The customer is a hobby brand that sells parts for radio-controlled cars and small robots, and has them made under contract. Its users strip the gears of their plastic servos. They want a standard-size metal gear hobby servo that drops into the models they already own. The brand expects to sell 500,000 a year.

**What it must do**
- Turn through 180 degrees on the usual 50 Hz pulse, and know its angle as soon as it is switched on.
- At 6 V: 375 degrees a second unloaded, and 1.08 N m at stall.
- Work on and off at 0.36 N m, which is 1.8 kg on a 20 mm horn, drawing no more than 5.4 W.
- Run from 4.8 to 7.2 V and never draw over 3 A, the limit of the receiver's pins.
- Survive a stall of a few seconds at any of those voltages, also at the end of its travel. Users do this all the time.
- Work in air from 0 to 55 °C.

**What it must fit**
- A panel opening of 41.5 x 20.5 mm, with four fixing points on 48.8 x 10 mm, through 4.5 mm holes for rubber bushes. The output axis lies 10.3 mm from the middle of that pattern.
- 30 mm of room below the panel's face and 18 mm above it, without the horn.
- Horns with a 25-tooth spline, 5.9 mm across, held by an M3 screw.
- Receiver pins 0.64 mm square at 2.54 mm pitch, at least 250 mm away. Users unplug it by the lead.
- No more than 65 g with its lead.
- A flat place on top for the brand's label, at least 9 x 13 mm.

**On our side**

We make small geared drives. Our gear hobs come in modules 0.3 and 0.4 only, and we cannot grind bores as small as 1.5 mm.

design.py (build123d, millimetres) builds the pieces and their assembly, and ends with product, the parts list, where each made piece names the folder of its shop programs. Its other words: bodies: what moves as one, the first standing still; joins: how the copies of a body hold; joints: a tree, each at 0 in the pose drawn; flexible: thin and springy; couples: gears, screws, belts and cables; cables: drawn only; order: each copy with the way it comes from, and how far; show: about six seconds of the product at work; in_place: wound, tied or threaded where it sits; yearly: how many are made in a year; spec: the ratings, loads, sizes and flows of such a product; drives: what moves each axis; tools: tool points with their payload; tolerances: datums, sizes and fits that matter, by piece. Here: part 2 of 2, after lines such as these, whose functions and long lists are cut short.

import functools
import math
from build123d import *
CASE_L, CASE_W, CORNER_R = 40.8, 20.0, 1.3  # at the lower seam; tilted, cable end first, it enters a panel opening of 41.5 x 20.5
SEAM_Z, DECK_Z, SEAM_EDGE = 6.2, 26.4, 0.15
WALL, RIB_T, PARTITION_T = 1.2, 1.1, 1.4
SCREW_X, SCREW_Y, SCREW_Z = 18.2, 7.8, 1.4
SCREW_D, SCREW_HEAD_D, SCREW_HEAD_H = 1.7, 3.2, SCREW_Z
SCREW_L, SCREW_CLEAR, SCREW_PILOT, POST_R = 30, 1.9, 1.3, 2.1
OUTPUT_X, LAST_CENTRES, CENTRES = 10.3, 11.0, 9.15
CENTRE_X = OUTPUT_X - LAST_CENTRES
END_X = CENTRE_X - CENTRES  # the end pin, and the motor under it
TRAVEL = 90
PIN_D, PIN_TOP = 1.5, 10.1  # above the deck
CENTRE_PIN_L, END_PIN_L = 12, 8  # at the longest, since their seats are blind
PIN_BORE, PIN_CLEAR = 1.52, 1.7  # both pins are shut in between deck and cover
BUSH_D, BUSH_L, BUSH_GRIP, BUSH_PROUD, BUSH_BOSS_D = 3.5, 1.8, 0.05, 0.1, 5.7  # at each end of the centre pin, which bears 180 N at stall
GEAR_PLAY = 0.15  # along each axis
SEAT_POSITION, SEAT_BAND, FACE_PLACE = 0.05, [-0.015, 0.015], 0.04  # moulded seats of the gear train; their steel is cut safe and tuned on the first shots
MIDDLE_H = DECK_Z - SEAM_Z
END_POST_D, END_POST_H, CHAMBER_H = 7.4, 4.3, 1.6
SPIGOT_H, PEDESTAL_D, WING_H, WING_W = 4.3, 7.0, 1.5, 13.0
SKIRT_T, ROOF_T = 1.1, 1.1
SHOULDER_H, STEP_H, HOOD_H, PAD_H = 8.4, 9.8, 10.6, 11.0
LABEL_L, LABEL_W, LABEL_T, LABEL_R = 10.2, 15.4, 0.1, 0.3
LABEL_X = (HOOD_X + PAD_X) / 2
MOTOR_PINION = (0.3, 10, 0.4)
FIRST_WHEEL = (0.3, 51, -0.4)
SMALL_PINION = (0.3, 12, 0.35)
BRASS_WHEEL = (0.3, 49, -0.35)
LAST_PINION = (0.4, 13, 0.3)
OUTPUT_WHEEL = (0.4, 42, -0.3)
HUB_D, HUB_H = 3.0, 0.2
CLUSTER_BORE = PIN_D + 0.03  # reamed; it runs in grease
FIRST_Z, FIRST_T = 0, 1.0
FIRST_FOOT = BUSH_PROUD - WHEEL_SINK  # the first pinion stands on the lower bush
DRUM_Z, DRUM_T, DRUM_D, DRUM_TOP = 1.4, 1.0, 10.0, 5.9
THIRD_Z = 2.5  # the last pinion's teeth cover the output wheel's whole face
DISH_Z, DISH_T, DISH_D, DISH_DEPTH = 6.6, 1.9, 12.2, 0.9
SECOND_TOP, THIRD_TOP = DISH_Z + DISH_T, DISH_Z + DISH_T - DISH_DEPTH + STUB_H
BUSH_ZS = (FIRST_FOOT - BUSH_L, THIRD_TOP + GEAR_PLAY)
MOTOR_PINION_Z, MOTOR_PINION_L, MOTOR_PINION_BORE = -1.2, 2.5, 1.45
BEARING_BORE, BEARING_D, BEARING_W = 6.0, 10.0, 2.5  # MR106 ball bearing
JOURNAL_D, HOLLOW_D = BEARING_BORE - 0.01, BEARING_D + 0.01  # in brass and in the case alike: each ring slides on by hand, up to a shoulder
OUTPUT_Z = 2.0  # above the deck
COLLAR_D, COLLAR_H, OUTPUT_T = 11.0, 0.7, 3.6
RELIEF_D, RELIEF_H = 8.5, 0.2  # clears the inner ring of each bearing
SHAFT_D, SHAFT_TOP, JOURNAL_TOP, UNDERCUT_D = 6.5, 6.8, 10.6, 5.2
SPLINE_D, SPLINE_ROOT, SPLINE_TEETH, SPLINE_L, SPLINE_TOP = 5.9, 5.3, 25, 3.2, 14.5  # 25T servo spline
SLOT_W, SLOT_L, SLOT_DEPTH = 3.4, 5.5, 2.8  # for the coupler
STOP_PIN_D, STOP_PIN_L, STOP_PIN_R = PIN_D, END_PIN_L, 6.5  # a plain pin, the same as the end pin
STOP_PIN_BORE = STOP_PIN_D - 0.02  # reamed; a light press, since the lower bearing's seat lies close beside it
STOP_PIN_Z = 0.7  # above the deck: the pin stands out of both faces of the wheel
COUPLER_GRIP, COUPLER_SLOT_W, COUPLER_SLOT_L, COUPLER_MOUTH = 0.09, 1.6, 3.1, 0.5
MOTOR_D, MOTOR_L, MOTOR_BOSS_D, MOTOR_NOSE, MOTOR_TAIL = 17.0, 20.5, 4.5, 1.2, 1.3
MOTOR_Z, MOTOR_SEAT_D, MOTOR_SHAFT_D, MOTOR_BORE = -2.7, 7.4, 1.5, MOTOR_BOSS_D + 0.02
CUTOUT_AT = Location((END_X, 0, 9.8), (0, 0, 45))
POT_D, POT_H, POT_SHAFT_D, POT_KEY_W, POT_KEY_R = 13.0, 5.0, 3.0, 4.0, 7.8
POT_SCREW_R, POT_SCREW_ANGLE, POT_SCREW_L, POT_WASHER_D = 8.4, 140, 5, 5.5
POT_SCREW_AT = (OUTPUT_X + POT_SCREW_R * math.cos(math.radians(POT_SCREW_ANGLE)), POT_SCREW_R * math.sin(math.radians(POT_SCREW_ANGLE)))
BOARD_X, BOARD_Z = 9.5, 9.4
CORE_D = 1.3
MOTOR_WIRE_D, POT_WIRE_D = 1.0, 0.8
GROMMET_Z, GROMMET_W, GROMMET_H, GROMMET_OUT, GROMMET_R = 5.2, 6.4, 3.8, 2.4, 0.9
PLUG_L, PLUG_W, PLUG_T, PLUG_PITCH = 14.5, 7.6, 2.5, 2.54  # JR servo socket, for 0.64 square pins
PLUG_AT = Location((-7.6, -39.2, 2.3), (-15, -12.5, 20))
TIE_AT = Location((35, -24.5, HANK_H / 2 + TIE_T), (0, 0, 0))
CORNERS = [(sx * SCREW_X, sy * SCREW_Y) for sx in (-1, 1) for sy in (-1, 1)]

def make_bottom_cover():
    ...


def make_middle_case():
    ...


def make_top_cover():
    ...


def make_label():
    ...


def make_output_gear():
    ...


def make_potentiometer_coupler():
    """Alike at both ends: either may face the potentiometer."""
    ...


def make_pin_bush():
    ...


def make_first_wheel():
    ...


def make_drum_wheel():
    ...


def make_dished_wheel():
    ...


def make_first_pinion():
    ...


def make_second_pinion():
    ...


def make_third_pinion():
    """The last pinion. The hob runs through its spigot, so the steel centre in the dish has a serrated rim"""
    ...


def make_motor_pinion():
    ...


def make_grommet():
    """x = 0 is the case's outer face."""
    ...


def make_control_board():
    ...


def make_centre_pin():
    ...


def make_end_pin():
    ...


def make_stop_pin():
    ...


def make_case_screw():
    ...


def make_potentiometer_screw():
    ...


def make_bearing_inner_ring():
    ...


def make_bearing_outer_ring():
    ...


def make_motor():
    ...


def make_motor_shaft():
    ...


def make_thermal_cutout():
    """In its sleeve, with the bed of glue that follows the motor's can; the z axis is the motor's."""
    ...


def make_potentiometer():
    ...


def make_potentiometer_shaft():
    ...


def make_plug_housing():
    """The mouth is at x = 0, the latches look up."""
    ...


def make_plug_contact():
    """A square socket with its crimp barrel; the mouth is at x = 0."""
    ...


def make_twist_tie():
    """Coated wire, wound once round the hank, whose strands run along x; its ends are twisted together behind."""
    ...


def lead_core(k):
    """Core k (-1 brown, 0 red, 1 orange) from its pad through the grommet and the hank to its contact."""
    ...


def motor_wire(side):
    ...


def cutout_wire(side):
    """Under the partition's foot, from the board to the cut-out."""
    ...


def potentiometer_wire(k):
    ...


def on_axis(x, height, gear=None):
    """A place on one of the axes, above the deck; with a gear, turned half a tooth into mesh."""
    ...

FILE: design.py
if __name__ == "__main__":
    screw, bush, inner_ring, outer_ring, contact = make_case_screw(), make_pin_bush(), make_bearing_inner_ring(), make_bearing_outer_ring(), make_plug_contact()
    assembly = Compound(children=[
        Location((0, 0, SEAM_Z)) * make_middle_case(),  # Middle case-1
        Location((0, 0, DECK_Z)) * make_top_cover(),  # Top cover-1
        Location((0, 0, 0)) * make_bottom_cover(),  # Bottom cover-1
        *[Location((x, y, SCREW_Z), (180, 0, 0)) * screw for x, y in CORNERS],  # Case screw
        on_axis(LABEL_X, PAD_H - LABEL_T) * make_label(),  # Label-1
        on_axis(OUTPUT_X, OUTPUT_Z) * make_output_gear(),  # Output gear-1
        on_axis(OUTPUT_X + STOP_PIN_R, STOP_PIN_Z) * make_stop_pin(),  # Stop pin-1
        on_axis(OUTPUT_X, OUTPUT_Z + BEARING_W + RELIEF_H) * make_potentiometer_coupler(),  # Potentiometer coupler-1
        *[on_axis(OUTPUT_X, OUTPUT_Z + z) * inner_ring for z in (0, SHAFT_TOP)],  # Bearing inner ring
        *[on_axis(OUTPUT_X, OUTPUT_Z + z) * outer_ring for z in (0, SHAFT_TOP)],  # Bearing outer ring
        *[on_axis(CENTRE_X, z) * bush for z in BUSH_ZS],  # Pin bush
        on_axis(CENTRE_X, PIN_TOP - CENTRE_PIN_L) * make_centre_pin(),  # Centre pin-1
        on_axis(END_X, PIN_TOP - END_PIN_L) * make_end_pin(),  # End pin-1
        on_axis(CENTRE_X, FIRST_Z) * make_first_wheel(),  # First wheel-1
        on_axis(CENTRE_X, FIRST_FOOT, SMALL_PINION) * make_first_pinion(),  # First pinion-1
        on_axis(END_X, DRUM_Z) * make_drum_wheel(),  # Drum wheel-1
        on_axis(END_X, END_POST_H) * make_second_pinion(),  # Second pinion-1
        on_axis(CENTRE_X, DISH_Z) * make_dished_wheel(),  # Dished wheel-1
        on_axis(CENTRE_X, THIRD_Z, LAST_PINION) * make_third_pinion(),  # Third pinion-1
        on_axis(END_X, MOTOR_Z) * make_motor(),  # Motor-1
        on_axis(END_X, MOTOR_Z) * make_motor_shaft(),  # Motor shaft-1
        on_axis(END_X, MOTOR_PINION_Z) * make_motor_pinion(),  # Motor pinion-1
        CUTOUT_AT * make_thermal_cutout(),  # Thermal cutout-1
        on_axis(OUTPUT_X, -WALL) * make_potentiometer(),  # Potentiometer-1
        on_axis(OUTPUT_X, -WALL) * make_potentiometer_shaft(),  # Potentiometer shaft-1
        Location((*POT_SCREW_AT, DECK_Z - WALL - POT_H), (180, 0, 0)) * make_potentiometer_screw(),  # Potentiometer screw-1
        Location((BOARD_X, 0, BOARD_Z)) * make_control_board(),  # Control board-1
        Location((CASE_L / 2, 0, GROMMET_Z)) * make_grommet(),  # Grommet-1
        PLUG_AT * make_plug_housing(),  # Plug housing-1
        *[PLUG_AT * Location((1.0, k * PLUG_PITCH, 0)) * contact for k in (-1, 0, 1)],  # Plug contact
        TIE_AT * make_twist_tie(),  # Twist tie-1
    ])

BEARING = "ball bearing MR106, open, greased, 6 x 10 x 2.5"
MOTOR = "brushed DC motor 17 x 23, 6 V, 17200 rpm at 0.17 A, stall 6 mN m at 2.1 A, knurled shaft 1.5"
POTENTIOMETER = "servo potentiometer 13 mm, 5k linear, 220 deg, shaft 3 with flats 1.47 +-0.02"
PLUG = "servo plug JR, 3 crimp sockets at 2.54 mm, 3 A"
STEEL = "case-hardening steel 16MnCr5"
GREASE = "plastic-safe PAO grease with PTFE, NLGI 2"

product = {
    "name": "MG996R metal-gear hobby servo",
    "yearly": 500000,
    "pieces": {
        "Middle case": {"folder": "middle_case", "material": "ABS", "finish": "black plastic"},
        "Top cover": {"folder": "top_cover", "material": "ABS", "finish": "black plastic"},
        "Bottom cover": {"folder": "bottom_cover", "material": "ABS", "finish": "black plastic"},
        "Label": {"folder": "label", "material": "PET", "finish": "#c238b4 plastic"},
        "Output gear": {"folder": "output_gear", "material": "brass C360", "finish": "brass"},
        "First wheel": {"folder": "first_wheel", "material": "steel C45", "finish": "steel"},
        "First pinion": {"folder": "first_pinion", "material": STEEL, "finish": "steel"},
        "Drum wheel": {"folder": "drum_wheel", "material": "brass C360", "finish": "brass"},
        "Second pinion": {"folder": "second_pinion", "material": STEEL, "finish": "steel"},
        "Dished wheel": {"folder": "dished_wheel", "material": "brass C360", "finish": "brass"},
        "Third pinion": {"folder": "third_pinion", "material": STEEL, "finish": "steel"},
        "Motor pinion": {"folder": "motor_pinion", "material": "brass C360", "finish": "brass"},
        "Pin bush": {"folder": "pin_bush", "material": "brass C360", "finish": "brass"},
        "Potentiometer coupler": {"folder": "potentiometer_coupler", "material": "acetal (POM)", "finish": "black plastic"},
        "Grommet": {"folder": "grommet", "material": "TPE", "finish": "black rubber"},
        "Control board": {"folder": "control_board", "material": "FR4", "finish": "green plastic"},
        "Case screw": {"bought": f"TAPPING {SCREW_D}x{SCREW_L}", "finish": "blackened steel"},
        "Potentiometer screw": {"bought": "washer-head tapping screw 1.7 x 5, cross recess", "material": "steel", "finish": "zinc steel", "grams": 0.2,
                                "threads": [{"male": True, "d": SCREW_D, "pitch": -0.65, "from": [0, 0, 0], "to": [0, 0, -POT_SCREW_L]}]},
        "Centre pin": {"bought": "hardened dowel pin 1.5 m6 x 12, length +0/-0.2, steel", "material": "hardened steel, 60 HRC", "finish": "ground steel", "grams": 0.17},
        "End pin": {"bought": "hardened dowel pin 1.5 m6 x 8, length +0/-0.2, steel", "material": "hardened steel, 60 HRC", "finish": "ground steel", "grams": 0.11},
        "Stop pin": {"bought": "hardened dowel pin 1.5 m6 x 8, length +0/-0.2, steel, as the end pin", "material": "hardened steel, 60 HRC", "finish": "ground steel", "grams": 0.11},
        "Bearing inner ring": {"bought": BEARING, "material": "bearing steel", "finish": "ground steel", "grams": 0.2},
        "Bearing outer ring": {"bought": BEARING, "material": "bearing steel", "finish": "ground steel", "grams": 0.4},
        "Motor": {"bought": MOTOR, "material": "steel", "finish": "zinc steel", "grams": 17.5},
        "Motor shaft": {"bought": MOTOR, "material": "steel", "finish": "steel", "grams": 0.35},
        "Thermal cutout": {"bought": "thermal cut-out 85 +-5 C, bimetal, closes again when cool, 9 V DC, 3 A at 70 C, sleeved, both leads at one end, 12 x 4.2 x 1.2", "material": "PET", "finish": "black plastic", "grams": 0.2},
        "Potentiometer": {"bought": POTENTIOMETER, "material": "steel", "finish": "zinc steel", "grams": 1.8},
        "Potentiometer shaft": {"bought": POTENTIOMETER, "material": "brass", "finish": "brass", "grams": 0.6},
        "Plug housing": {"bought": PLUG, "material": "PA6", "finish": "black plastic", "grams": 0.2},
        "Plug contact": {"bought": PLUG, "material": "phosphor bronze", "finish": "gold", "grams": 0.08},
        "Twist tie": {"bought": "twist tie, plastic-coated wire, 80 long", "material": "PVC", "finish": "black plastic", "grams": 0.2, "flexible": True},
    },
    "bodies": {
        "case": ["Middle case-1"],
        "output": ["Output gear-1", "Stop pin-1", "Bearing outer ring-1", "Bearing inner ring-2", "Potentiometer coupler-1", "Potentiometer shaft-1"],
        "cluster 3": ["Dished wheel-1", "Third pinion-1"],
        "cluster 2": ["Drum wheel-1", "Second pinion-1"],
        "cluster 1": ["First wheel-1", "First pinion-1"],
        "rotor": ["Motor shaft-1", "Motor pinion-1"],
    },
    "joins": [
        ["First pinion-1", "First wheel-1", "press"], ["Second pinion-1", "Drum wheel-1", "press"], ["Third pinion-1", "Dished wheel-1", "press"],
        ["Motor pinion-1", "Motor shaft-1", "press"], ["Stop pin-1", "Output gear-1", "press"],
        ["Potentiometer coupler-1", "Output gear-1", "press"], ["Potentiometer shaft-1", "Potentiometer coupler-1", "press"],
        ["Pin bush-1", "Middle case-1", "press"], ["Pin bush-2", "Top cover-1", "press"],
        ["Motor-1", "Middle case-1", "glue"], ["Thermal cutout-1", "Motor-1", "glue"], ["Label-1", "Top cover-1", "glue"],
    ],
    "joints": [
        {"name": "output", "type": "hinge", "on": "case", "moves": "output", "at": [OUTPUT_X, 0, DECK_Z + OUTPUT_Z + SHAFT_TOP], "axis": [0, 0, 1], "range": [-TRAVEL, TRAVEL]},
        {"name": "cluster 3", "type": "hinge", "on": "case", "moves": "cluster 3", "at": [CENTRE_X, 0, DECK_Z + DISH_Z], "axis": [0, 0, 1]},
        {"name": "cluster 2", "type": "hinge", "on": "case", "moves": "cluster 2", "at": [END_X, 0, DECK_Z + DRUM_TOP], "axis": [0, 0, 1]},
        {"name": "cluster 1", "type": "hinge", "on": "case", "moves": "cluster 1", "at": [CENTRE_X, 0, DECK_Z + FIRST_Z + FIRST_T], "axis": [0, 0, 1]},
        {"name": "rotor", "type": "hinge", "on": "case", "moves": "rotor", "at": [END_X, 0, DECK_Z + MOTOR_Z], "axis": [0, 0, 1]},
    ],
    "couples": [
        {"follows": "cluster 3", "drive": "output", "ratio": -OUTPUT_WHEEL[1] / LAST_PINION[1], "between": ["Third pinion-1", "Output gear-1"]},
        {"follows": "cluster 2", "drive": "cluster 3", "ratio": -BRASS_WHEEL[1] / SMALL_PINION[1], "between": ["Second pinion-1", "Dished wheel-1"]},
        {"follows": "cluster 1", "drive": "cluster 2", "ratio": -BRASS_WHEEL[1] / SMALL_PINION[1], "between": ["First pinion-1", "Drum wheel-1"]},
        {"follows": "rotor", "drive": "cluster 1", "ratio": -FIRST_WHEEL[1] / MOTOR_PINION[1], "between": ["Motor pinion-1", "First wheel-1"]},
    ],
    # At 6 V. Peak is the stall torque, for seconds only; rated is an estimate, a third of it.
    "drives": [{"joint": "output", "by": ["Motor-1", "Motor shaft-1"], "rated": 0.36, "peak": 1.08, "speed": 375}],
    # The load hangs on the user's horn, 20 from the axis; the point stands on the spline's end
    "tools": [{"on": "Output gear-1", "at": [OUTPUT_X, 0, DECK_Z + OUTPUT_Z + SPLINE_TOP], "payload_kg": 1.8}],
    # Supply: 4.8 to 7.2 V from the host, on the red and brown cores (24 AWG) to J1; 0.9 A at work; stalled, 2.3 A, since the board limits the motor to 1.93 A.
    # The board ends a stall after 3 s. Behind J1 the supply runs through J4 and the thermal cut-out before it feeds the board. The host stops the servo by cutting the supply.
    # 3.3 V: from the board's regulator, 10 mA, for the controller and the potentiometer.
    # Command: a 50 Hz pulse on the orange core to J1. Motor: the board's H-bridge, from J2 by two red wires. Potentiometer: three wires to J3, the wiper to the controller's ADC.
    "cables": [
        *[{"d": CORE_D, "finish": colour, "through": lead_core(k)} for k, colour in ((-1, "#6b3226 plastic"), (0, "#e8321e plastic"), (1, "#ff9a10 plastic"))],
        *[{"d": MOTOR_WIRE_D, "finish": "red plastic", "through": motor_wire(side)} for side in (-1, 1)],
        *[{"d": MOTOR_WIRE_D, "finish": "red plastic", "through": cutout_wire(side)} for side in (-1, 1)],
        *[{"d": POT_WIRE_D, "finish": colour, "through": potentiometer_wire(k)} for k, colour in enumerate(("blue plastic", "white plastic", "red plastic"))],
    ],
    "order": [
        {"put": ["Middle case-1"]},
        {"put": ["Pin bush-1"], "from": [0, 0, 1], "travel": 8},
        {"group": "motor", "steps": [{"put": ["Motor-1", "Motor shaft-1"]}, {"put": ["Motor pinion-1"], "from": [0, 0, 1], "travel": 6},
                                     {"put": ["Thermal cutout-1"], "from": [1, 0, 0], "travel": 8}]},
        {"put": ["@motor"], "from": [0, 0, -1], "travel": 30},
        {"put": ["Potentiometer-1", "Potentiometer shaft-1"], "from": [0, 0, -1], "travel": 35},
        {"put": ["Potentiometer screw-1"], "from": [0, 0, -1], "travel": 25},
        {"put": ["Control board-1"], "from": [0, 0, -1], "travel": 10},
        {"put": ["Grommet-1"], "from": [0, 0, -1], "travel": 8},
        {"put": ["Bottom cover-1"], "from": [0, 0, -1], "travel": 12},
        # The case now stands upright in a nest. With a 1.5 ms pulse on the lead, the potentiometer's blade is turned until the motor stops.
        # Pins and teeth take 0.3 g of grease in all, as each goes in.
        {"put": ["Centre pin-1", "End pin-1"], "from": [0, 0, 1], "travel": 15, "grease": GREASE},
        {"group": "cluster 1", "steps": [{"put": ["First wheel-1"]}, {"put": ["First pinion-1"], "from": [0, 0, 1], "travel": 5}]},
        {"put": ["@cluster 1"], "from": [0, 0, 1], "travel": 15, "grease": GREASE},
        {"group": "cluster 2", "steps": [{"put": ["Drum wheel-1"]}, {"put": ["Second pinion-1"], "from": [0, 0, 1], "travel": 5}]},
        {"put": ["@cluster 2"], "from": [0, 0, 1], "travel": 15, "grease": GREASE},
        {"put": ["Bearing inner ring-1", "Bearing outer ring-1"], "from": [0, 0, 1], "travel": 10},
        {"group": "output", "steps": [{"put": ["Output gear-1"]}, {"put": ["Stop pin-1"], "from": [0, 0, 1], "travel": 18},
                                      {"put": ["Potentiometer coupler-1"], "from": [0, 0, -1], "travel": 10}]},
        # The output gear is still free to turn as it goes onto the blade, with its stop pin toward the cable end.
        {"put": ["@output"], "from": [0, 0, 1], "travel": 15, "grease": GREASE},
        {"group": "cluster 3", "steps": [{"put": ["Dished wheel-1"]}, {"put": ["Third pinion-1"], "from": [0, 0, -1], "travel": 6}]},
        {"put": ["@cluster 3"], "from": [0, 0, 1], "travel": 18, "grease": GREASE},
        {"put": ["Bearing inner ring-2", "Bearing outer ring-2"], "from": [0, 0, 1], "travel": 12},
        {"group": "cover", "steps": [{"put": ["Top cover-1"]}, {"put": ["Pin bush-2"], "from": [0, 0, -1], "travel": 12}]},
        {"put": ["@cover"], "from": [0, 0, 1], "travel": 22},
        {"put": [f"Case screw-{n}" for n in (1, 2, 3, 4)], "from": [0, 0, -1], "travel": 35},
        {"put": ["Label-1"], "from": [0, 0, 1], "travel": 10},
        {"put": ["Plug housing-1", *[f"Plug contact-{n}" for n in (1, 2, 3)]], "from": [0, 0, 1], "travel": 15},
        {"put": ["Twist tie-1"], "in_place": "tied"},
    ],
    "show": [{"move": {"output": TRAVEL}, "seconds": 1.2}, {"move": {"output": -TRAVEL}, "seconds": 2.4}, {"move": {"output": 45}, "seconds": 1.6}, {"move": {"output": 0}, "seconds": 0.8}],
    # The centres hold to +-0.05, inside the 0.055 that the backlash gives; with all play taken up the contact ratio stays over 1.1.
    "tolerances": {
        "Middle case": {"general": "ISO 2768-mK", "datums": [[0, CASE_W / 2 - SKIRT_T, MIDDLE_H], [OUTPUT_X + JOURNAL_D / 2, 0, MIDDLE_H + SPIGOT_H - 1], [CENTRE_X, 0, MIDDLE_H - 1]],
                        "features": [*[{"at": [x, 0, MIDDLE_H + z], "d": diameter, "size": SEAT_BAND, "position": SEAT_POSITION} for x, z, diameter in (
                                         (OUTPUT_X, SPIGOT_H - 1, JOURNAL_D), (CENTRE_X, -1, BUSH_D - BUSH_GRIP), (END_X, END_POST_H - 1, PIN_BORE), (END_X, MOTOR_Z + MOTOR_NOSE / 2, MOTOR_BORE))],
                                     *[{"at": [x, y, MIDDLE_H + z], "place": FACE_PLACE} for x, y, z in (
                                         (OUTPUT_X, (JOURNAL_D + PEDESTAL_D) / 4, OUTPUT_Z), (CENTRE_X, BUSH_D / 3, BUSH_ZS[0]), (END_X, PIN_D, END_POST_H))]]},
        "Top cover": {"general": "ISO 2768-mK", "datums": [[0, CASE_W / 2 - SKIRT_T / 2, 0], [OUTPUT_X + HOLLOW_D / 2, 0, HOOD_H], [CENTRE_X, 0, PIN_TOP - 1]],
                      "features": [*[{"at": [x, 0, z], "d": diameter, "size": SEAT_BAND, "position": SEAT_POSITION} for x, z, diameter in (
                                       (OUTPUT_X, HOOD_H, HOLLOW_D), (CENTRE_X, PIN_TOP - 1, BUSH_D - BUSH_GRIP), (END_X, PIN_TOP - 0.5, PIN_BORE))],
                                   *[{"at": [x, y, z], "place": FACE_PLACE} for x, y, z in (
                                       (OUTPUT_X, (HOLLOW_D + RELIEF_D) / 4, OUTPUT_Z + SHAFT_TOP + BEARING_W + GEAR_PLAY), (CENTRE_X, BUSH_D / 3, BUSH_ZS[1] + BUSH_L), (END_X, 0.4 * HUB_D, SECOND_TOP + GEAR_PLAY))]]},
        "Output gear": {"general": "ISO 2768-fH", "datums": [[(HOLLOW_D + RELIEF_D) / 4, 0, BEARING_W], [JOURNAL_D / 2, 0, SHAFT_TOP + 1]],
                        "features": [{"at": [JOURNAL_D / 2, 0, SHAFT_TOP + 1], "size": "h6"}, {"at": [-HOLLOW_D / 2, 0, BEARING_W / 2], "size": "H7", "position": 0.02},
                                     {"at": [STOP_PIN_R, 0, COLLAR_H + 1], "d": STOP_PIN_BORE, "size": "H7"},
                                     {"at": [(JOURNAL_D + SHAFT_D) / 4, 0, SHAFT_TOP], "place": 0.03},
                                     *[{"at": [0, side * SLOT_W / 2, BEARING_W + SLOT_DEPTH / 2], "place": 0.01} for side in (-1, 1)]]},
        "Potentiometer coupler": {"general": "ISO 2768-mK", "features": [{"at": [0, side * (SLOT_W + COUPLER_GRIP) / 2, SLOT_DEPTH / 2], "place": FACE_PLACE} for side in (-1, 1)]},
        **{name: {"general": "ISO 2768-fH", "datums": [[0.4 * HUB_D, 0, 0], [bore / 2, 0, length / 2]],
                  "features": [{"at": [bore / 2, 0, length / 2], "size": [-0.01, 0.01]}, {"at": [0.4 * HUB_D, 0, length], "place": 0.02}]}
           for name, bore, length in (("First pinion", CLUSTER_BORE, THIRD_Z - FIRST_FOOT), ("Second pinion", CLUSTER_BORE, SECOND_TOP - END_POST_H),
                                      ("Third pinion", CLUSTER_BORE, THIRD_TOP - THIRD_Z), ("Pin bush", PIN_BORE, BUSH_L))},
    },
    # 5.4 W is drawn at work; stalled at its limit of 1.93 A, the motor takes 10.6 W.
    "spec": {"grams": 55, "volts": 6, "watts": 5.4, "celsius": [0, 55], "loads": [{"joint": "output", "newton_metres": 1.08}]},
}
